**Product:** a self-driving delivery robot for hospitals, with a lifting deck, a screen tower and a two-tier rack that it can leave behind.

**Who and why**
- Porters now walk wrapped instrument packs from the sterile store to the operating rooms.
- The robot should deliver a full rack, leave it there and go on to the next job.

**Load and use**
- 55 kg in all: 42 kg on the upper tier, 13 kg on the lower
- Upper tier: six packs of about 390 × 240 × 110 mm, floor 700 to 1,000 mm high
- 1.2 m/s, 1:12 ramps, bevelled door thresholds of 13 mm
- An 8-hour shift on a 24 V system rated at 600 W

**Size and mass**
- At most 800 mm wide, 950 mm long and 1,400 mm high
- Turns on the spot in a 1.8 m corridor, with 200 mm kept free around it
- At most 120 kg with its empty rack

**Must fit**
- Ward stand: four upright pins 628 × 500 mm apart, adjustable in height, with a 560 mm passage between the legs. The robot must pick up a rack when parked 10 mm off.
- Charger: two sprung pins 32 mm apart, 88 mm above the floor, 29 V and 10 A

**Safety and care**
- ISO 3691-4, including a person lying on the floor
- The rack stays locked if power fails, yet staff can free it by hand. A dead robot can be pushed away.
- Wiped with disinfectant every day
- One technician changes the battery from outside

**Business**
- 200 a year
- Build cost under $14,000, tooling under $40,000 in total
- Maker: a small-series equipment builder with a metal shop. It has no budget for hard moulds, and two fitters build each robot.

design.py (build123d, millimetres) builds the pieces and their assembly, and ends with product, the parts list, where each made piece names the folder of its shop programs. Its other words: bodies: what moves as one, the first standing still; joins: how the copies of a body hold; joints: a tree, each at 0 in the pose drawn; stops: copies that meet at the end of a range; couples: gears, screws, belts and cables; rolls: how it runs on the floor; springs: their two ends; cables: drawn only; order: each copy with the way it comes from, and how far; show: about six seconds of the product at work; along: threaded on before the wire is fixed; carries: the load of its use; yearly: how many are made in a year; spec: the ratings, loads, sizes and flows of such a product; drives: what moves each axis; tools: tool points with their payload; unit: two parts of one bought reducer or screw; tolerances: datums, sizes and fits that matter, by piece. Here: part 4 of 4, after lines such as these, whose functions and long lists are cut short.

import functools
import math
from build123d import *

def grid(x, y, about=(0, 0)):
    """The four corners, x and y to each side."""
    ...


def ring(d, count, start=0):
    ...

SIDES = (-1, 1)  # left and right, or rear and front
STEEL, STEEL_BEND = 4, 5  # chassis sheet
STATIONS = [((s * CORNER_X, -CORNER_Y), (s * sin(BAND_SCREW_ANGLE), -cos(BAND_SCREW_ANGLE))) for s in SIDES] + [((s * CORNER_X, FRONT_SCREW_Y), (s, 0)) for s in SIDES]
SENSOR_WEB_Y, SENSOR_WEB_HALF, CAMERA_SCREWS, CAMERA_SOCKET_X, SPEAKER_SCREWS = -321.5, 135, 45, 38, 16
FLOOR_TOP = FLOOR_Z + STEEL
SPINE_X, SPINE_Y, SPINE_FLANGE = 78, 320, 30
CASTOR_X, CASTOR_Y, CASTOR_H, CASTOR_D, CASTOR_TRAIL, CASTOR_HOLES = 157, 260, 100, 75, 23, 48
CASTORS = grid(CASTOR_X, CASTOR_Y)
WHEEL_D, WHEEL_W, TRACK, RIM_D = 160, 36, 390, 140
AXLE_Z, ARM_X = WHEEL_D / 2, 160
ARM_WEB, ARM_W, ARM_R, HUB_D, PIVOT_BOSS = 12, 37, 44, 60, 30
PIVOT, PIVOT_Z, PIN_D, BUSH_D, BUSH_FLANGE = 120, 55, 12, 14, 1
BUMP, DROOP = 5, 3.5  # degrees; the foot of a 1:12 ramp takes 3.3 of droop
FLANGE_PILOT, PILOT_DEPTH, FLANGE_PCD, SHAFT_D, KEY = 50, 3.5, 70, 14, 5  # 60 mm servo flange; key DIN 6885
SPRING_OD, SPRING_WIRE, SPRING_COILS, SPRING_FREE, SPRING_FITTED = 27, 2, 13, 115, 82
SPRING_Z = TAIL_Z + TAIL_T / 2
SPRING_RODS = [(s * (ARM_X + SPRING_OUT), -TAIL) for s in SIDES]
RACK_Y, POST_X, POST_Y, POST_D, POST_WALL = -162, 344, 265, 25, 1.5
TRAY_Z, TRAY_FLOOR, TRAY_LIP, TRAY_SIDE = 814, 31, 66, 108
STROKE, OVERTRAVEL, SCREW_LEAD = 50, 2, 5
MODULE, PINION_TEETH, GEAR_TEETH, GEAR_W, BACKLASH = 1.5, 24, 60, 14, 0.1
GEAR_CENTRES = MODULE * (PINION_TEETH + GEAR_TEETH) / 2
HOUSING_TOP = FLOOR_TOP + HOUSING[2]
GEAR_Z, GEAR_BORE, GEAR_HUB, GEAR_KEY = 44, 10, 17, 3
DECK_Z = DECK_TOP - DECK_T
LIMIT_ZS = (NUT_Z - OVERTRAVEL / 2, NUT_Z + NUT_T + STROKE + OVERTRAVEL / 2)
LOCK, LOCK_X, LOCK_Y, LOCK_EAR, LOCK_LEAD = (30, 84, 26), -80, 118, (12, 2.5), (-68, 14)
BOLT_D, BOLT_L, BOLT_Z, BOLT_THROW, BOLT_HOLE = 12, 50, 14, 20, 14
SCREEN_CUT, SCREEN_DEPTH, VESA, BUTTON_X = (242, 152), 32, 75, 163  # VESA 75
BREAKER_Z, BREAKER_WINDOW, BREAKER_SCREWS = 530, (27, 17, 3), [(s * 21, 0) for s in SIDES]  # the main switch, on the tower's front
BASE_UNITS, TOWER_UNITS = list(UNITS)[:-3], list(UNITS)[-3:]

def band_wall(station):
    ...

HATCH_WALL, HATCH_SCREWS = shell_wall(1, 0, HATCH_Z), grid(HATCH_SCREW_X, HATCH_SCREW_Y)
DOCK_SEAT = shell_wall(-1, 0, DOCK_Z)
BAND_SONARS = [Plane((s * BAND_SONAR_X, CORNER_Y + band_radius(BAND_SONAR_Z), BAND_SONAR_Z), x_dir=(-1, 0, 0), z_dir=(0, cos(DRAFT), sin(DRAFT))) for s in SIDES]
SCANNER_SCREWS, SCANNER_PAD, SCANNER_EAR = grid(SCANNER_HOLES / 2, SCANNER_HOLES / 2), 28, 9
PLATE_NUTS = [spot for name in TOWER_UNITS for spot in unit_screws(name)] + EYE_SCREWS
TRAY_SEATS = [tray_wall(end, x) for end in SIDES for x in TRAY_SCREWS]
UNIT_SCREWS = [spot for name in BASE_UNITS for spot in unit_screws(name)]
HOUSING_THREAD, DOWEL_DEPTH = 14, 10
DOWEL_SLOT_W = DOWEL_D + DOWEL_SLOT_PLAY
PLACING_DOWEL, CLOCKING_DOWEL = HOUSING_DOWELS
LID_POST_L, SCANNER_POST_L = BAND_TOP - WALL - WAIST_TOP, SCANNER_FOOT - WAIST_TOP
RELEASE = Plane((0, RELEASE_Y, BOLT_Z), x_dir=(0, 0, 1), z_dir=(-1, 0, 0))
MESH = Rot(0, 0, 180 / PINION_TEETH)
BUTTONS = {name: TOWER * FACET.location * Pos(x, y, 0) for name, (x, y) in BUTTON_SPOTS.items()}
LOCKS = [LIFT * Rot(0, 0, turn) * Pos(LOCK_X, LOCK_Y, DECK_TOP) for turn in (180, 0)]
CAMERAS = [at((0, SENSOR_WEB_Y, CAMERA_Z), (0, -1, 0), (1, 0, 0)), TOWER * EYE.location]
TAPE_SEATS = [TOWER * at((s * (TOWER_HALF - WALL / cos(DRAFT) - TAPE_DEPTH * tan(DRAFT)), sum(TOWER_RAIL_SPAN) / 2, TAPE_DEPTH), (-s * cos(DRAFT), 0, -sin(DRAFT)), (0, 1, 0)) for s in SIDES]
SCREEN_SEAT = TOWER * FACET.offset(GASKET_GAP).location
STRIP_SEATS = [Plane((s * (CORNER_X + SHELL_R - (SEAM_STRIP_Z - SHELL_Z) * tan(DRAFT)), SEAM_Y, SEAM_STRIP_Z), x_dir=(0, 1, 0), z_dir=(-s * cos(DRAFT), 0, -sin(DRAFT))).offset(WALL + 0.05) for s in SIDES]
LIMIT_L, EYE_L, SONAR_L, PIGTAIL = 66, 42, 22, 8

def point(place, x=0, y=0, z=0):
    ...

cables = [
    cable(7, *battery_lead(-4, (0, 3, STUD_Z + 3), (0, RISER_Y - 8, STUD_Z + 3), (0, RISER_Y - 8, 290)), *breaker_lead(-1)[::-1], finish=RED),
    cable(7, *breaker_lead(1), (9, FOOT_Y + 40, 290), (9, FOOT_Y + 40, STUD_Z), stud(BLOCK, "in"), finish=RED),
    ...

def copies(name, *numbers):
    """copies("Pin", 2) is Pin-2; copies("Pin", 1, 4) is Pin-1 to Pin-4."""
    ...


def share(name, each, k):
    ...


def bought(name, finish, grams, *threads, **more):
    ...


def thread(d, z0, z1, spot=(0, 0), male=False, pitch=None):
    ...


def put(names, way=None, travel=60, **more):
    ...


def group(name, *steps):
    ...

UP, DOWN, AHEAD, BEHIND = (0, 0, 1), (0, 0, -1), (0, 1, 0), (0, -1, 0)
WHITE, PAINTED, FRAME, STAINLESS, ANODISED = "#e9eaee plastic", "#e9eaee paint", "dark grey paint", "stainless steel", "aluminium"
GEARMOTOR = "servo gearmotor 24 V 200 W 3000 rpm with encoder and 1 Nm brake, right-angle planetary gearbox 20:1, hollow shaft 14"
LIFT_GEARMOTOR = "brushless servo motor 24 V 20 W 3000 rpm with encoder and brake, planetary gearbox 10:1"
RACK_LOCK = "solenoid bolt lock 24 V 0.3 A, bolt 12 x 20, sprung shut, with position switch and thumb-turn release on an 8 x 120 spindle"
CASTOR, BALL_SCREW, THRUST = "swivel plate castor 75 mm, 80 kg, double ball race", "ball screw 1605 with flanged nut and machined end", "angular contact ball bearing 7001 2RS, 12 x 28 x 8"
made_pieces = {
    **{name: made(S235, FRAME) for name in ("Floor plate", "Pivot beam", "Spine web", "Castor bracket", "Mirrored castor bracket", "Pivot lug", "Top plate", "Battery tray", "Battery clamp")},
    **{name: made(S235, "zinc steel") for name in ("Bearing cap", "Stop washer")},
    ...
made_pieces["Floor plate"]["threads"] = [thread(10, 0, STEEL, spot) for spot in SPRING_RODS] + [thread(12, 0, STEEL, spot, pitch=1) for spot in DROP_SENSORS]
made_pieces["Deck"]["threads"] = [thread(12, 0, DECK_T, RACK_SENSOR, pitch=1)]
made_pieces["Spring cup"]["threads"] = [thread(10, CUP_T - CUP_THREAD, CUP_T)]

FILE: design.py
made_pieces["Spine web"]["threads"] = [{"male": False, "d": 12, "pitch": 1, "from": [SPINE_X, s * RACK_Y, z - FLOOR_TOP], "to": [SPINE_X + STEEL, s * RACK_Y, z - FLOOR_TOP]} for s in SIDES for z in LIMIT_ZS]

standard_parts = {
    "ISO4762 M5x20": ["Gearmotor screw", "Lift motor screw", "Ball nut screw"], "ISO4762 M5x30": ["Bush screw"], "ISO4762 M5x40": ["Lift tube screw"],
    "ISO4762 M6x12": ["Castor screw"], "ISO4762 M6x16": ["Foot screw"], "ISO4762 M6x20": ["Crosshead screw"], "ISO4762 M6x40": ["Deck screw"],
    "ISO4762 M8x20": ["Upper post screw"], "ISO4762 M8x25": ["Carrier screw"], "ISO4762 M8x40": ["Lower post screw"],
    "ISO7380 M3x6": ["Camera screw", "Speaker screw", "Plug screw"], "ISO7380 M3x8": ["Board screw"], "ISO7380 M4x6": ["Tower unit screw"], "ISO7380 M4x8": ["Battery screw", "Unit screw", "Screen screw", "Release screw"],
    "ISO7380 M4x10": ["Main switch screw", "Hatch screw"], "ISO7380 M4x12": ["Bearing cap screw", "Shell screw", "Lid screw", "Surround screw", "Tray screw"], "ISO7380 M5x8": ["Edge screw", "Lock screw"],
    "ISO7380 M5x10": ["Wheel screw", "Plate screw", "Panel screw"], "ISO7380 M6x16": ["Stop screw", "Housing screw"],
    "ISO10642 M3x8": ["Scanner screw"], "ISO10642 M3x10": ["Hub cap screw"], "ISO10642 M4x8": ["Band screw"], "ISO10642 M6x16": ["Top plate screw", "Locator screw"], "ISO10642 M8x30": ["Upright screw"],
    "ISO4026 M5x6": ["Pinion set screw"], "ISO4035 M12x1": ["Sensor nut"], "ISO4035 M10": ["Spring rod nut"], "ISO4032 M5": ["Bush nut"], "ISO4032 M6": ["Contact nut"],
    "ROD M10x155": ["Spring rod"], "ISO2338 6x12": ["Housing dowel"], "DIN6799 10": ["Pivot clip"], "BEARING 6004": ["Hub bearing outer", "Hub bearing inner"],
    "CLINCH M4": ["Band nut", "Plate nut", "Battery nut", "Hatch nut"], "CLINCH M5": ["Rail nut"], "CLINCH M6": ["Flange nut"], "STANDOFF M4x16": ["Shell standoff"], "STANDOFF M3x14": ["Board standoff"],
}
BRIGHT_SCREWS = ("Panel screw", "Edge screw", "Tray screw", "Surround screw", "Lid screw", "Hatch screw", "Main switch screw")

bought_parts = {
    "Castor plate": bought(CASTOR, "zinc steel", 170), "Castor fork": bought(CASTOR, "zinc steel", 210), "Castor wheel": bought(CASTOR, "grey rubber", 130),
    "Gearmotor": bought(GEARMOTOR, "black paint", 3400, *[thread(5, 0, -12, spot) for spot in ring(FLANGE_PCD, 4, 45)]), "Gearmotor output": bought(GEARMOTOR, "steel", 135),
    "Tyre": bought("soft polyurethane tyre band 75 Shore A, 160 x 36, bore 140", "grey rubber", 200, material="TPU"),
    "Lip seal": bought("shaft lip seal 25 x 32 x 4", "black rubber", 4, material="rubber NBR"),
    "Axle nut": bought("bearing lock nut KM4, M20 x 1, self-locking", "steel", 19, thread(20, 0, 6, pitch=1)),
    "Gear nut": bought("bearing lock nut M10 x 0.75, 18 x 7, self-locking", "steel", 9, thread(10, 0, 7, pitch=0.75)),
    "Rivet nut": bought("blind rivet nut M4, flat head, stainless", STAINLESS, 1.5, thread(4, -10, -4)),
    **{name: bought(f"round spacer 13 x {length}, M4 male-female", "aluminium", grams, thread(4, -10, 0, male=True), thread(4, length, length - 10))
       for name, length, grams in (("Lid post", LID_POST_L, 21), ("Scanner post", SCANNER_POST_L, 8))},
    **{name: bought("large washer ISO 7093 M5, 15 x 1.2, stainless", STAINLESS, 1.5) for name in ("Panel washer", "Lift tube washer")},
    **{name: bought("large washer ISO 7093 M6, 18 x 1.6, stainless", STAINLESS, 2.8) for name in ("Deck washer", "Contact washer")},
    "Thumb screw": bought("knurled thumb screw DIN 464 M4 x 8", "zinc steel", 8, thread(4, -8, 0, male=True)),
    "Ring lug": bought("crimp ring terminal M6, 2.5 mm2, tinned", "nickel", 2),
    "Rack lock": bought(RACK_LOCK, "zinc steel", 280), "Lock bolt": bought(RACK_LOCK, STAINLESS, 44), "Thumb turn": bought(RACK_LOCK, STAINLESS, 70),
    "Deck safety edge": bought("ribbon safety edge 14 x 4, self-adhesive, two-channel switch 24 V", "black rubber", 90, material="rubber EPDM"),
    "Axle key": bought("parallel key DIN 6885 A 5 x 5 x 28", "steel", 5), "Gear key": bought("parallel key DIN 6885 A 3 x 3 x 16", "steel", 1),
    "Pivot bush": bought("flanged polymer plain bearing 12 x 14 x 15", "dark grey plastic", 2, material="PA6"),
    "Thrust bearing outer": bought(THRUST, "steel", 15), "Thrust bearing inner": bought(THRUST, "steel", 7),
    "Ball screw": bought(BALL_SCREW, "steel", 210, thread(10, GEAR_Z - HOUSING_TOP - 8, GEAR_Z - HOUSING_TOP, male=True, pitch=0.75)), "Ball nut": bought(BALL_SCREW, "steel", 200),
    "Lift motor": bought(LIFT_GEARMOTOR, "black paint", 1300), "Lift motor shaft": bought(LIFT_GEARMOTOR, "steel", 68),
    "Linear bush": bought("flanged linear ball bush LMK20LUU, sealed", "steel", 260),
    "Upper bush": bought("flanged linear ball bush LMK20UU, sealed", "steel", 180),
    "Limit switch": bought("inductive proximity switch M12, ferrous only, 4 mm range, 24 V PNP", "nickel", 35, thread(12, 0, LIMIT_L, male=True, pitch=1)),
    "Photoelectric sensor": bought("photoelectric sensor M12, 24 V PNP, 100 mm", "nickel", 25, thread(12, 0, EYE_L, male=True, pitch=1)),
    "Battery": bought("LiFePO4 battery 25.6 V 30 Ah with protection BMS, precharged output, wake input, thermistor, CAN and blind-mate socket", "#27406b plastic", 8600),
    "Battery plug": bought("floating blind-mate connector, 2 poles 60 A and 6 signal pins, finds 3 mm", "black plastic", 60),
    "Main switch": bought("rocker circuit breaker switch 40 A 32 V DC", "black plastic", 70, *[thread(4, 0, 8, spot) for spot in BREAKER_SCREWS]),
    "Drive controller": bought("two-axis servo drive 24 V, 2 x 10 A, 25 A peak, safe torque off, safe stop, speed and direction over CANopen Safety, brake outputs with release input", "black paint", 450),
    "Lift driver": bought("brushless motor driver 24 V 1.2 A, 2.4 A peak, safe torque off, safe stop and direction over CANopen Safety, limit inputs, brake output", "black paint", 180),
    "Lift fuse": bought("covered blade fuse holder 32 V with a 5 A fuse", "black plastic", 30),
    "Contactor": bought("DC contactor 60 A, coil 24 V, mirror contact, precharge resistor", "black plastic", 160),
    "Distribution block": bought("fused distribution block 32 V 60 A, fuses 40 A, 15 A, 5 A and two of 3 A, blocking diode on the charge terminal", "grey plastic", 110),
    "Safety relay": bought("programmable safety relay 24 V, 32 safe inputs, 4 two-channel safe outputs, status contact, CANopen Safety, monitored reset", "yellow plastic", 240),
    "Computer": bought("fanless computer 12 V 20 W with Wi-Fi and audio amplifier", "dark grey paint", 1100),
    "Converter": bought("DC-DC converter 24 V to 12 V 6 A", "aluminium", 190),
    "Backup module": bought("backup module 24 V 10 Wh with charger, protection and thermistor", "dark grey plastic", 170),
    "Grommet": bought("rubber grommet, hole 36, plate 6", "black rubber", 6, material="rubber EPDM"),
    "Bumper": bought("safety edge 25 mm, self-adhesive, two-channel switch 24 V", "black rubber", 110, material="rubber EPDM"),
    "Docking sensor": bought("infrared docking sensor 5 V, RS-485, self-adhesive", "black plastic", 25),
    "Ultrasonic sensor": bought("ultrasonic range sensor M22, 5 V, RS-485", "black plastic", 18, thread(22, -SONAR_L, 0, male=True, pitch=1)),
    "Ring nut": bought("panel ring nut M22 x 1", "black plastic", 2, thread(22, 0, 5, pitch=1)),
    "Depth camera": bought("time-of-flight depth camera 90 x 25 x 25, 120 degrees, USB 5 V, switching outputs for two protective fields", "black plastic", 110, *[thread(3, 0, 5, (s * CAMERA_SCREWS / 2, 0)) for s in SIDES]),
    "Speaker": bought("boxed speaker 30 mm, 4 ohm 2 W", "dark grey plastic", 20, *[thread(3, 0, 6, (s * SPEAKER_SCREWS / 2, 0)) for s in SIDES]),
    "Laser scanner": bought("2D laser scanner 24 V 3 W, 270 degrees, 25 m, Ethernet, switching outputs for three protective fields", "black plastic", 160, *[thread(3, 0, 7, spot) for spot in SCANNER_SCREWS]),
    "Rail tape": bought("double-sided acrylic foam tape 19 x 1.1", "grey rubber", 13, material="foam"),
    "T-nut": bought("T-slot nut, slot 8, M5", "zinc steel", 7, thread(5, 0.4, 6.8)),
    "Screen": bought("touch screen 10.1 inch, 12 V 8 W, VESA 75", "black plastic", 950, *[thread(4, -SCREEN_DEPTH, 8 - SCREEN_DEPTH, spot) for spot in grid(VESA / 2, VESA / 2)]),
    "Power button": bought("push button 22 mm, lit, 2 NO, 24 V", "stainless steel", 30, thread(22, -16, 0, male=True, pitch=1)),
    "Reset button": bought("push button 22 mm, blue, 1 NO, 24 V", "blue plastic", 25, thread(22, -16, 0, male=True, pitch=1)),
    "Brake release button": bought("push button 22 mm, yellow, 1 NO, 24 V 3 A", "yellow plastic", 25, thread(22, -16, 0, male=True, pitch=1)),
    "Stop button": bought("emergency stop button 22 mm, twist release, 2 NC, 24 V", "red plastic", 50, thread(22, -16, 0, male=True, pitch=1)),
    "Lower pack": bought("wrapped instrument pack", "#2744a0 plastic", 5000, prop=True),
    "Upper pack": bought("wrapped dressing pack", "#2a4aa8 plastic", 3000, prop=True),
}

HANDS, CASTOR_NAMES = ("left", "right"), ("rear left", "rear right", "front left", "front right")
rack = [*copies("Corner plate", 1, 8), *copies("Long tube", 1, 4), *copies("Cross tube", 1, 10), *copies("Post spacer", 1, 4), "Front bearer-1", "Rear bearer-1", *copies("Rack foot", 1, 4), "Surround-1", *copies("Surround screw", 1, 4),
        "Shelf-1", *copies("Post", 1, 4), *copies("Post insert", 1, 8), *copies("Long rail", 1, 2), *copies("Side rail", 1, 2), *copies("Lower post screw", 1, 4), *copies("Upper post screw", 1, 4),
        "Tray-1", *copies("Tray screw", 1, 6), *copies("Rivet nut", 1, 10), "Lower pack-1", "Upper pack-1"]
bodies = {
    "chassis": ["Floor plate-1"],
    "deck": ["Ball nut-1", "Lift tube-1", *copies("Ball nut screw", 1, 4), *copies("Guide rod", 1, 4), *copies("Stop washer", 1, 4), *copies("Stop screw", 1, 4), "Skirt-1", "Deck-1", *copies("Deck screw", 1, 16),
             "Crosshead-1", *copies("Crosshead screw", 1, 2), *copies("Rod flange", 1, 4), *copies("Release bracket", 1, 2), *copies("Release screw", 1, 4),
             *copies("Lift tube screw", 1, 4), *copies("Locator", 1, 2), *copies("Deck pad", 1, 4), *copies("Locator screw", 1, 2), "Deck safety edge-1", "Photoelectric sensor-5", "Sensor nut-5",
             *copies("Deck washer", 1, 16), *copies("Lift tube washer", 1, 4), *copies("Rack lock", 1, 2), *copies("Lock screw", 1, 8), *rack],
    "lift screw": ["Ball screw-1", "Gear wheel-1", "Gear key-1", "Gear nut-1", *copies("Thrust bearing inner", 1, 2)],
    "lift pinion": ["Lift motor shaft-1", "Pinion-1", "Pinion set screw-1"],
}
joints = [
    {"name": "lift", "type": "slide", "on": "chassis", "moves": "deck", "at": [0, RACK_Y, DECK_Z], "axis": UP, "range": [-OVERTRAVEL, STROKE + OVERTRAVEL]},
    {"name": "lift screw", "type": "hinge", "on": "chassis", "moves": "lift screw", "at": [0, RACK_Y, HOUSING_TOP], "axis": UP},
    {"name": "lift pinion", "type": "hinge", "on": "chassis", "moves": "lift pinion", "at": [0, RACK_Y - GEAR_CENTRES, HOUSING_TOP], "axis": UP},
]
# Screws of the wheels, arms, castors and lift go in with medium thread locker, which is not listed
joins = [
    # MIG fillet welds of the chassis
    *[["Floor plate-1", name, "weld"] for name in (*copies("Pivot beam", 1, 2), "Battery tray-1", "Castor bracket-1", "Mirrored castor bracket-1", *copies("Spine web", 1, 2), *copies("Pivot lug", 1, 4))],
    ["Spine web-1", "Castor bracket-1", "weld"], ["Spine web-2", "Mirrored castor bracket-1", "weld"],
    # TIG welds of the rack
    *[[f"Corner plate-{4 * f + k + 1}", name, "weld"] for f in (0, 1) for k in range(4) for name in (f"Long tube-{2 * f + k // 2 + 1}", f"Cross tube-{4 * f + 3 * (k % 2) + 1}")],
    *[[f"Cross tube-{4 * f + k}", f"Long tube-{2 * f + j}", "weld"] for f in (0, 1) for k in (2, 3) for j in (1, 2)],
    *[[f"Cross tube-{k}", f"Long tube-{j}", "weld"] for k in (9, 10) for j in (3, 4)],
    *[[name, f"Cross tube-{k}", "weld"] for name in ("Front bearer-1", "Rear bearer-1") for k in (1, 2, 3, 4)],
    *[[f"Corner plate-{k}", f"Rack foot-{k}", "weld"] for k in (1, 2, 3, 4)],
    *[[f"Post-{k + 1}", name, "weld"] for k in range(4) for name in (f"Post insert-{k + 1}", f"Post insert-{k + 5}", f"Long rail-{k // 2 + 1}", f"Side rail-{k % 2 + 1}")],
    *[["Top plate-1", name, "press"] for name in copies("Shell standoff", 1, 16) + copies("Board standoff", 1, 4)],
    *[[f"Spine web-{k + 1}", name, "press"] for k in (0, 1) for name in share("Flange nut", 4, k)],
    *[[f"Long tube-{k + 3}", name, "crimp"] for k in (0, 1) for name in share("Rivet nut", 3, k)],
    *[[f"{end} bearer-1", name, "crimp"] for k, end in enumerate(("Rear", "Front")) for name in copies("Rivet nut", 7 + 2 * k, 8 + 2 * k)],
    *[["Floor plate-1", name, "press"] for name in copies("Housing dowel", 1, 2)],
    *[[f"Rod flange-{k}", f"Guide rod-{k}", "press"] for k in (1, 2, 3, 4)],
    *[[f"Band bracket-{k}", f"Band nut-{k}", "press"] for k in (1, 2, 3, 4)],
    *[["Electronics plate-1", name, "press"] for name in copies("Plate nut", 1, len(PLATE_NUTS))],
    *[["Battery tray-1", name, "press"] for name in copies("Battery nut", 1, 4)],
    *[[f"Hatch strip-{k}", f"Hatch nut-{k + j}", "press"] for k in (1, 2) for j in (0, 2)],
    *[["Lid-1", name, "glue"] for name in copies("Lid seal", 1, 2)],
    *[[f"{hand} tower rail-1", name, "press"] for k, hand in enumerate(("Right", "Left")) for name in share("Rail nut", 5, k)],
    *[[f"{hand} tower rail-1", f"Rail tape-{k}", "glue"] for k, hand in enumerate(("Right", "Left"), 1)],
    *[["Tower shell-1", name, "glue"] for name in (*copies("Rail tape", 1, 2), "Camera window-1", "Screen gasket-1")],
    *[["Rear shell-1", name, "glue"] for name in ("Bumper-1", "Docking sensor-1", "Dock bezel-1")],
    *[["Front shell-1", name, "glue"] for name in ("Bumper-2", *copies("Seam strip", 1, 2), *copies("Hatch strip", 1, 2))],
    *[["Deck-1", name, "glue"] for name in (*copies("Deck pad", 1, 4), "Deck safety edge-1")],
    *[[f"Battery clamp-{k}", f"Battery pad-{k}", "glue"] for k in (1, 2)],
    ["Back panel-1", "Rating plate-1", "glue"],
    *[[f"{end} bearer-1", name, "rests"] for k, end in enumerate(("Rear", "Front")) for name in share("Deck pad", 2, k)],
    ["Lower pack-1", "Tray-1", "rests"], ["Upper pack-1", "Lower pack-1", "rests"],
]
stops = [{"joint": "lift", "at": STROKE + OVERTRAVEL, "between": ["Stop washer-1", "Linear bush-1"]}, {"joint": "lift", "at": -OVERTRAVEL, "between": ["Rod flange-1", "Upper bush-1"]}]
springs, drives, modules = [], [], []
for k, (hand, s) in enumerate(zip(HANDS, SIDES)):
    n, out, inward, arm = k + 1, (s, 0, 0), (-s, 0, 0), ("Mirrored swing arm-1", "Swing arm-1")[k]
    bodies[f"{hand} arm"] = [arm, *share("Hub bearing outer", 2, k), f"Hub cap-{n}", f"Lip seal-{n}", *share("Hub cap screw", 4, k), f"Gearmotor-{n}", *share("Gearmotor screw", 4, k), *share("Pivot bush", 2, k),
                             f"Castor carrier-{n}", *share("Carrier screw", 2, k), f"Castor plate-{n + 2}", *share("Castor screw", 4, k + 2)]
    bodies[f"{hand} wheel"] = [f"Axle-{n}", *share("Hub bearing inner", 2, k), f"Axle nut-{n}", f"Axle key-{n}", f"Gearmotor output-{n}", f"Wheel dish-{n}", f"Tyre-{n}", *share("Wheel screw", 6, k)]
    # At positive angles the drive wheel droops and the front castor rises; a flat floor holds the arm at 0.
    joints += [{"name": f"{hand} suspension", "type": "hinge", "on": "chassis", "moves": f"{hand} arm", "at": [s * (ARM_X + ARM_W / 2), PIVOT, PIVOT_Z], "axis": [1, 0, 0], "range": [-BUMP, DROOP]},
               {"name": f"{hand} wheel", "type": "hinge", "on": f"{hand} arm", "moves": f"{hand} wheel", "at": [s * TRACK / 2, 0, AXLE_Z], "axis": [-1, 0, 0]}]
    stops += [{"joint": f"{hand} suspension", "at": angle, "between": [arm, f"Buffer-{j}"]} for angle, j in ((DROOP, n), (-BUMP, n + 2))]
    springs.append({"copy": f"Spring-{n}", "from": ["chassis", [*SPRING_RODS[k], SPRING_Z + SPRING_FITTED]], "to": [f"{hand} arm", [*SPRING_RODS[k], SPRING_Z]]})
    drives.append({"joint": f"{hand} wheel", "by": [f"Gearmotor-{n}", f"Gearmotor output-{n}"], "rated": 11, "peak": 28, "speed": 860, "brake": True})
    joins += [[f"Wheel dish-{n}", f"Tyre-{n}", "glue"], [f"Hub cap-{n}", f"Lip seal-{n}", "press"], [f"Pivot pin-{n}", f"Pivot clip-{n}", "snap"], [f"Spring cup-{n}", f"Buffer-{n + 2}", "glue"],
              [f"Spring rod nut-{n}", f"Buffer-{n}", "glue"], *[[arm, name, "press"] for name in share("Pivot bush", 2, k)]]
    modules += [
        group(f"{hand} cap", put(f"Hub cap-{n}"), put(f"Lip seal-{n}", out, 15)),
        group(f"{hand} wheel", put(f"Wheel dish-{n}"), put(f"Tyre-{n}", out, 50)),
        group(f"{hand} drive", put(arm), put(f"Pivot bush-{2 * k + 1}", inward, 25), put(f"Pivot bush-{2 * k + 2}", out, 25),
              *[put([f"Hub bearing outer-{j}", f"Hub bearing inner-{j}"], out, 40) for j in (2 * k + 1, 2 * k + 2)], put(f"@{hand} cap", out, 20), put(share("Hub cap screw", 4, k), out, 20),
              put(f"Axle-{n}", out, 100), put(f"Axle nut-{n}", inward, 70), put(f"Axle key-{n}", AHEAD, 150), put([f"Gearmotor-{n}", f"Gearmotor output-{n}"], inward, 60),
              put(share("Gearmotor screw", 4, k), out, 70), put(f"@{hand} wheel", out, 50), put(share("Wheel screw", 6, k), out, 20)),
        put(f"@{hand} drive", path=[[0, 0, 40], [s * 160, 0, 0]]), put(f"Pivot pin-{n}", out, 70), put(f"Pivot clip-{n}", UP, 130),
        group(f"{hand} castor", put(f"Castor carrier-{n}"), put([f"Castor {part}-{n + 2}" for part in ("plate", "fork", "wheel")], DOWN, 20), put(share("Castor screw", 4, k + 2), DOWN, 120)),
        put(f"@{hand} castor", UP, 190), put(share("Carrier screw", 2, k), UP, 100),
        put(f"Spring rod-{n}", UP, 165), put(f"Spring rod nut-{n + 4}", DOWN, 20), put(f"Spring-{n}", UP, 110),
        group(f"{hand} cup", put(f"Spring cup-{n}"), put(f"Buffer-{n + 2}", DOWN, 20)), put(f"@{hand} cup", UP, 90), put(f"Spring rod nut-{n + 2}", UP, 30),
    ]
for k, (name, (x, y)) in enumerate(zip(CASTOR_NAMES, CASTORS), 1):
    bodies[f"{name} fork"], bodies[f"{name} castor"] = [f"Castor fork-{k}"], [f"Castor wheel-{k}"]
    joints += [{"name": f"{name} swivel", "type": "hinge", "on": "chassis" if y < 0 else f"{HANDS[x > 0]} arm", "moves": f"{name} fork", "at": [x, y, CASTOR_H - 12], "axis": UP},
               {"name": f"{name} castor", "type": "hinge", "on": f"{name} fork", "moves": f"{name} castor", "at": [x, y - CASTOR_TRAIL, CASTOR_D / 2], "axis": [-1, 0, 0]}]
BOLTS = ("rear bolt", "front bolt")
for k, (name, s, place) in enumerate(zip(BOLTS, SIDES, LOCKS), 1):
    bodies[name] = [f"Lock bolt-{k}"]
    joints.append({"name": name, "type": "slide", "on": "deck", "moves": name, "at": point(place, z=BOLT_Z), "axis": [0, s, 0], "range": [-BOLT_THROW, 0]})
    drives.append({"joint": name, "by": [f"Rack lock-{k}", f"Lock bolt-{k}"], "rated": 6, "peak": 6, "speed": 100})
    release = name.replace("bolt", "release")
    bodies[release] = [f"Thumb turn-{k}"]
    joints.append({"name": release, "type": "hinge", "on": "deck", "moves": release, "at": point(place * RELEASE.location, z=LOCK[0] / 2), "axis": [-s, 0, 0], "range": [0, 90],
                   "holds_by": [f"Rack lock-{k}", f"Thumb turn-{k}"]})


def normal(plane, sign=1):
    return [sign * v for v in plane.z_dir]


def facing(place, sign=1):
    return normal(Plane(place), sign)


def subframe(f):
    return [put(share("Corner plate", 4, f)), put(share("Long tube", 2, f), UP, 30), put(share("Cross tube", 4, f) + f * copies("Cross tube", 9, 10), UP, 30)]


REAR_WALL, FRONT_WALL, SCREEN = DOCK_SEAT, HATCH_WALL, SCREEN_SEAT
order = [
    put("Floor plate-1"), put(copies("Pivot beam", 1, 2), DOWN, 20), put(["Castor bracket-1", "Mirrored castor bracket-1"], UP), put(copies("Pivot lug", 1, 4), UP, 90),
    group("battery tray", put("Battery tray-1"), put(copies("Battery nut", 1, 4), DOWN, 40)), put("@battery tray", UP, 90),
    *[step for k in (0, 1) for step in (group(f"web {k + 1}", put(f"Spine web-{k + 1}"), put(share("Flange nut", 4, k), DOWN, 150)), put(f"@web {k + 1}", UP, 160))],
    *[put([f"Castor plate-{k}", f"Castor fork-{k}", f"Castor wheel-{k}"], DOWN, 90) for k in (1, 2)], put(copies("Castor screw", 1, 8), DOWN, 120),
    put(copies("Photoelectric sensor", 1, 4), DOWN, 90), put(copies("Sensor nut", 1, 4), UP, 160),
    put(copies("Spring rod nut", 1, 2), UP, 160), put(copies("Buffer", 1, 2), UP, 160), *modules,
    group("ball screw", put(["Ball screw-1", "Ball nut-1"]), put("Lift tube-1", UP, 110), put(copies("Ball nut screw", 1, 4), DOWN, 90)),
    group("lift motor", put(["Lift motor-1", "Lift motor shaft-1"]), put("Pinion-1", DOWN, 40), put("Pinion set screw-1", point(MESH, -1), 40)),
    group("lift unit", put("Lift housing-1"), *[put([f"Thrust bearing outer-{k}", f"Thrust bearing inner-{k}"], UP, 30) for k in (1, 2)], put("Bearing cap-1", UP, 20), put(copies("Bearing cap screw", 1, 4), UP, 30),
          put("@ball screw", UP, 70), put("Gear key-1", path=[[3, 0, 0], [0, 0, -45]]), put("Gear wheel-1", DOWN, 50), put("Gear nut-1", DOWN, 20), put("@lift motor", UP, 230), put(copies("Lift motor screw", 1, 4), UP, 200)),
    put(copies("Housing dowel", 1, 2), UP, 160), put("@lift unit", UP, 160), put(copies("Housing screw", 1, 4), DOWN, 60),
    put(copies("Limit switch", 1, 2), (1, 0, 0), 200), put(copies("Sensor nut", 6, 7), (1, 0, 0), 150),
    *[group(f"battery clamp {k}", put(f"Battery clamp-{k}"), put(f"Battery pad-{k}", DOWN, 140)) for k in (1, 2)],
    group("plug clamp", put("@battery clamp 1"), put("Battery plug-1", BEHIND, 50), put(copies("Plug screw", 1, 2), BEHIND, 40)), put("@plug clamp", UP, 240), put(copies("Battery screw", 1, 2), UP, 240),
    *[group(f"guide {k}", put(f"Guide rod-{k}"), put(f"Rod flange-{k}", UP, 25)) for k in (1, 2, 3, 4)],
    # Each pair of bushes is lined up by its rod: the nuts go on and are tightened with the rod through both, and raised
    group("top plate", put("Top plate-1"), put(copies("Shell standoff", 1, 16) + copies("Board standoff", 1, 4), DOWN, 30), put(copies("Grommet", 1, 3), UP, 20), put(copies("Upper bush", 1, 4), UP, 30),
          put(copies("Linear bush", 1, 4), DOWN, 30), put(copies("Bush screw", 1, 16), UP, 100), *[put(f"@guide {k}", UP, 200) for k in (1, 2, 3, 4)], put(copies("Bush nut", 1, 16), DOWN, 90),
          put(copies("Stop washer", 1, 4), DOWN, 20), put(copies("Stop screw", 1, 4), DOWN, 30)),
    put("@top plate", UP, 220), put(copies("Top plate screw", 1, 8) + copies("Shell collar", 1, 16), UP, 110),
    put([f"{name}-1" for name in BASE_UNITS] + ["Controller board-1"], UP, 100), put(copies("Unit screw", 1, len(UNIT_SCREWS)) + copies("Board screw", 1, 4), UP, 100),
    *[group(f"hatch strip {k}", put(f"Hatch strip-{k}"), put([f"Hatch nut-{k}", f"Hatch nut-{k + 2}"], normal(FRONT_WALL, -1), 15)) for k in (1, 2)],
    group("front shell", put("Front shell-1"), put("Bumper-2", normal(FRONT_WALL), 170), *[put(f"@hatch strip {k}", normal(FRONT_WALL, -1), 220) for k in (1, 2)],
          *[put(f"Seam strip-{k}", path=[[5 * v for v in normal(seat)], [0, -50, 0]]) for k, seat in enumerate(STRIP_SEATS, 1)]),
    group("rear shell", put("Rear shell-1"), put("Bumper-1", normal(REAR_WALL), 170), put([*copies("Charging contact", 1, 2), "Dock bezel-1"], normal(REAR_WALL), 45),
          *[put(names, normal(REAR_WALL, -1), 560) for names in (["Docking sensor-1", "Contact backing-1"], copies("Contact washer", 1, 2), copies("Contact nut", 1, 2), copies("Ring lug", 1, 2), copies("Contact nut", 3, 4))]),
    put("@front shell", path=[[0, 0, 0.5], [0, 240, 0]]), put("@rear shell", path=[[0, 0, 0.5], [0, -560, 0]]),
    *[step for k, station in enumerate(STATIONS, 1) for step in (group(f"band bracket {k}", put(f"Band bracket-{k}"), put(f"Band nut-{k}", normal(band_wall(station), -1), 45)), put(f"@band bracket {k}", UP, 80))],
    group("rear sensors", put("Sensor bracket-1"), put(["Depth camera-1", *copies("Speaker", 1, 2)], BEHIND, 20), put(copies("Camera screw", 1, 2) + copies("Speaker screw", 1, 4), AHEAD, 40)), put("@rear sensors", UP, 80),
    group("scanner", put("Scanner plate-1"), put("Laser scanner-1", DOWN, 20), put(share("Scanner screw", 4, 0), UP, 20)), put(copies("Scanner post", 1, 2), UP, 90), put("@scanner", UP, 100),
    *[step for k in (1, 2) for step in (group(f"side scanner {k}", put(f"Side scanner plate-{k}"), put(f"Laser scanner-{k + 1}", UP, 20), put(share("Scanner screw", 4, k), DOWN, 20)), put(f"@side scanner {k}", UP, 80))],
    put(copies("Shell screw", 1, 12) + copies("Lid post", 1, 4), UP, 90),
    group("tower camera", put("Camera bracket-1"), put("Depth camera-2", facing(CAMERAS[1]), 30), put(copies("Camera screw", 3, 4), facing(CAMERAS[1], -1), 70)),
    group("tower electronics", put("Electronics plate-1"), put(copies("Plate nut", 1, len(PLATE_NUTS)), BEHIND, 15), put([f"{name}-1" for name in TOWER_UNITS], AHEAD, 20), put("@tower camera", AHEAD, 20),
          put(copies("Tower unit screw", 1, len(PLATE_NUTS)), AHEAD, 90)),
    group("tower frame", put("Tower foot-1"), put(copies("Upright", 1, 2), UP, 20), put(copies("Upright screw", 1, 4), DOWN, 45), put(copies("T-nut", 1, 12), UP, 860), put("@tower electronics", AHEAD, 50),
          put(copies("Plate screw", 1, 4), AHEAD, 100)),
    put("@tower frame", UP, 100), put(copies("Foot screw", 1, 4), UP, 970),
    group("back panel", put("Back panel-1"), put("Rating plate-1", BEHIND, 10)), put("@back panel", path=[[0, -10, 0], [0, 0, 900]]), put(copies("Panel washer", 1, 8), BEHIND, 560), put(copies("Panel screw", 1, 8), BEHIND, 560),
    *[group(f"{hand.lower()} rail", put(f"{hand} tower rail-1"), put(share("Rail nut", 5, k), AHEAD, 40), put(f"Rail tape-{k + 1}", facing(TAPE_SEATS[k], -1), 10)) for k, hand in enumerate(("Right", "Left"))],
    group("tower shell", put("Tower shell-1"), *[put(f"@{hand} rail", path=[[-5 * s, 0, 0], [0, -40, 0]]) for hand, s in zip(HANDS, SIDES)],
          put("Camera window-1", BEHIND, 160), put(copies("Ultrasonic sensor", 3, 4), AHEAD, 40),
          put(["Main switch-1", *copies("Ring nut", 3, 4)], BEHIND, 160), put(copies("Main switch screw", 1, 2), AHEAD, 30), put("Screen gasket-1", facing(SCREEN), 60),
          put(["Screen-1", *[f"{name}-1" for name in BUTTONS]], facing(SCREEN), 90), put(["Screen clamp-1", *copies("Ring nut", 5, 8)], facing(SCREEN, -1), 150), put(copies("Screen screw", 1, 4), facing(SCREEN, -1), 120)),
    put("@tower shell", AHEAD, 220), put(copies("Panel washer", 9, 18), BEHIND, 560), put(copies("Edge screw", 1, 10), BEHIND, 560),
    group("deck", put("Deck-1"), put(copies("Locator", 1, 2) + copies("Deck pad", 1, 4), UP, 20), put([*copies("Locator screw", 1, 2), "Deck safety edge-1"], DOWN, 25),
          put("Photoelectric sensor-5", UP, 70), put("Sensor nut-5", DOWN, 60), put(copies("Release bracket", 1, 2), UP, 40), put(copies("Release screw", 1, 4), UP, 50),
          *[put([f"Rack lock-{k}", f"Lock bolt-{k}", f"Thumb turn-{k}"], UP, 60) for k in (1, 2)], put(copies("Lock screw", 1, 8), UP, 50),
          put("Skirt-1", DOWN, 60), put("Crosshead-1", DOWN, 80), put(copies("Crosshead screw", 1, 2), UP, 60)),
    put("@deck", UP, 80), put(copies("Deck washer", 1, 16) + copies("Lift tube washer", 1, 4), UP, 60), put(copies("Deck screw", 1, 16) + copies("Lift tube screw", 1, 4), UP, 80),
    group("front band", put("Front band-1"), put(copies("Ultrasonic sensor", 1, 2), normal(BAND_SONARS[0]), 40), put(copies("Ring nut", 1, 2), normal(BAND_SONARS[0], -1), 200)),
    put("@front band", path=[[0, 0, 0.5], [0, 220, 0]]), put("Rear band-1", path=[[0, 0, 0.5], [0, -620, 0]]), *[put(f"Band screw-{k}", normal(band_wall(station)), 40) for k, station in enumerate(STATIONS, 1)],
    group("lid", put("Lid-1"), put(copies("Lid seal", 1, 2), UP, 10)), put("@lid", path=[[0, 0, 0.5], [440, 0, 0]]), put(copies("Lid screw", 1, 4), UP, 60),
    put("Battery-1", AHEAD, 460), put("@battery clamp 2", AHEAD, 200), put(copies("Thumb screw", 1, 2), path=[[0, 0, 12], [0, 170, 0]]),
    put("Hatch cover-1", normal(FRONT_WALL), 50), put(copies("Hatch screw", 1, 4), normal(FRONT_WALL), 30),
    group("lower subframe", *subframe(0), put(["Front bearer-1", "Rear bearer-1"], DOWN, 30), put(copies("Rack foot", 1, 4) + copies("Rivet nut", 7, 10), DOWN, 20)),
    group("upper subframe", *subframe(1), *[put(share("Rivet nut", 3, k), normal(TRAY_SEATS[3 * k]), 20) for k in (0, 1)]),
    group("right posts", put("Post-2"), put("Side rail-2", AHEAD, 20), put("Post-4", AHEAD, 20)),
    group("posts", put("Post-1"), put("Side rail-1", AHEAD, 20), put("Post-3", AHEAD, 20), put(copies("Long rail", 1, 2), (1, 0, 0), 20), put("@right posts", (1, 0, 0), 20),
          put(copies("Post insert", 1, 4), DOWN, 30), put(copies("Post insert", 5, 8), UP, 30)),
    group("rack", put("@lower subframe"), put(copies("Post spacer", 1, 4), UP, 30), put("Shelf-1", UP, 20), put("@posts", UP, 20), put(copies("Lower post screw", 1, 4), DOWN, 100), put("@upper subframe", UP, 20),
          put(copies("Upper post screw", 1, 4), UP, 50), put("Tray-1", UP, 50), *[put(share("Tray screw", 3, k), normal(TRAY_SEATS[3 * k]), 20) for k in (0, 1)], put("Surround-1", DOWN, 90), put(copies("Surround screw", 1, 4), DOWN, 20)),
    put("@rack", path=[[0, 0, 40], [0, -500, 0]], aside={f"Lock bolt-{k}": [0, -s * BOLT_THROW, 0] for k, s in enumerate(SIDES, 1)}), put("Lower pack-1", UP, 100), put("Upper pack-1", UP, 60),
]

swivels, bolts = lambda angle: {f"{name} swivel": angle for name in CASTOR_NAMES}, lambda place: dict.fromkeys(BOLTS, place)
product = {
    "name": "Hospital delivery robot with a lifting deck and a two-tier rack",
    "yearly": 200,
    "pieces": {**{name: {"folder": name.lower().replace(" ", "_"), **piece} for name, piece in made_pieces.items()}, **{name: {"bought": size, **({"finish": STAINLESS} if name in BRIGHT_SCREWS else {})} for size, names in standard_parts.items() for name in names}, **bought_parts},
    "bodies": bodies,
    "joins": joins,
    "joints": joints,
    "stops": stops,
    "springs": springs,
    "couples": [{"follows": "lift screw", "drive": "lift", "ratio": -360 / SCREW_LEAD, "between": ["Ball screw-1", "Ball nut-1"], "unit": True},
                {"follows": "lift pinion", "drive": "lift screw", "ratio": -GEAR_TEETH / PINION_TEETH, "between": ["Pinion-1", "Gear wheel-1"]}],
    "rolls": {"along": [0, 1, 0], "wheels": [[f"{hand} wheel", f"Tyre-{k}"] for k, hand in enumerate(HANDS, 1)] + [[f"{name} castor", f"Castor wheel-{k}"] for k, name in enumerate(CASTOR_NAMES, 1)]},
    "drives": drives + [{"joint": "lift", "by": ["Lift motor-1", "Lift motor shaft-1"], "rated": 1500, "peak": 3000, "speed": 10, "brake": True}],
    "tools": [{"on": "Tray-1", "at": [0, RACK_Y, TRAY_Z + TRAY_FLOOR], "payload_kg": 55}],
    "carries": [{"on": ["Tray-1"], "newtons": 420}, {"on": ["Shelf-1"], "newtons": 130}],
    # The flanks of the dowel slot, finished in one pass
    "tolerances": {"Lift housing": {"features": [{"at": [CLOCKING_DOWEL[0], CLOCKING_DOWEL[1] + s * DOWEL_SLOT_W / 2, DOWEL_DEPTH / 2], "place": 0.03} for s in SIDES]}},
    "cables": cables,
    "order": order,
    "show": [{"move": {"roll": 700}, "seconds": 1.8}, {"move": {"lift": STROKE}, "seconds": 1.3}, {"move": bolts(-BOLT_THROW), "seconds": 0.4}, {"move": bolts(0), "seconds": 0.4},
             {"move": {"lift": 0, **swivels(180)}, "seconds": 1.3}, {"move": {"roll": 0}, "seconds": 1.8}, {"move": swivels(0), "seconds": 0.5}],
    "spec": {"grams": 115000, "volts": 24, "watts": 600, "run_hours": 8},
}
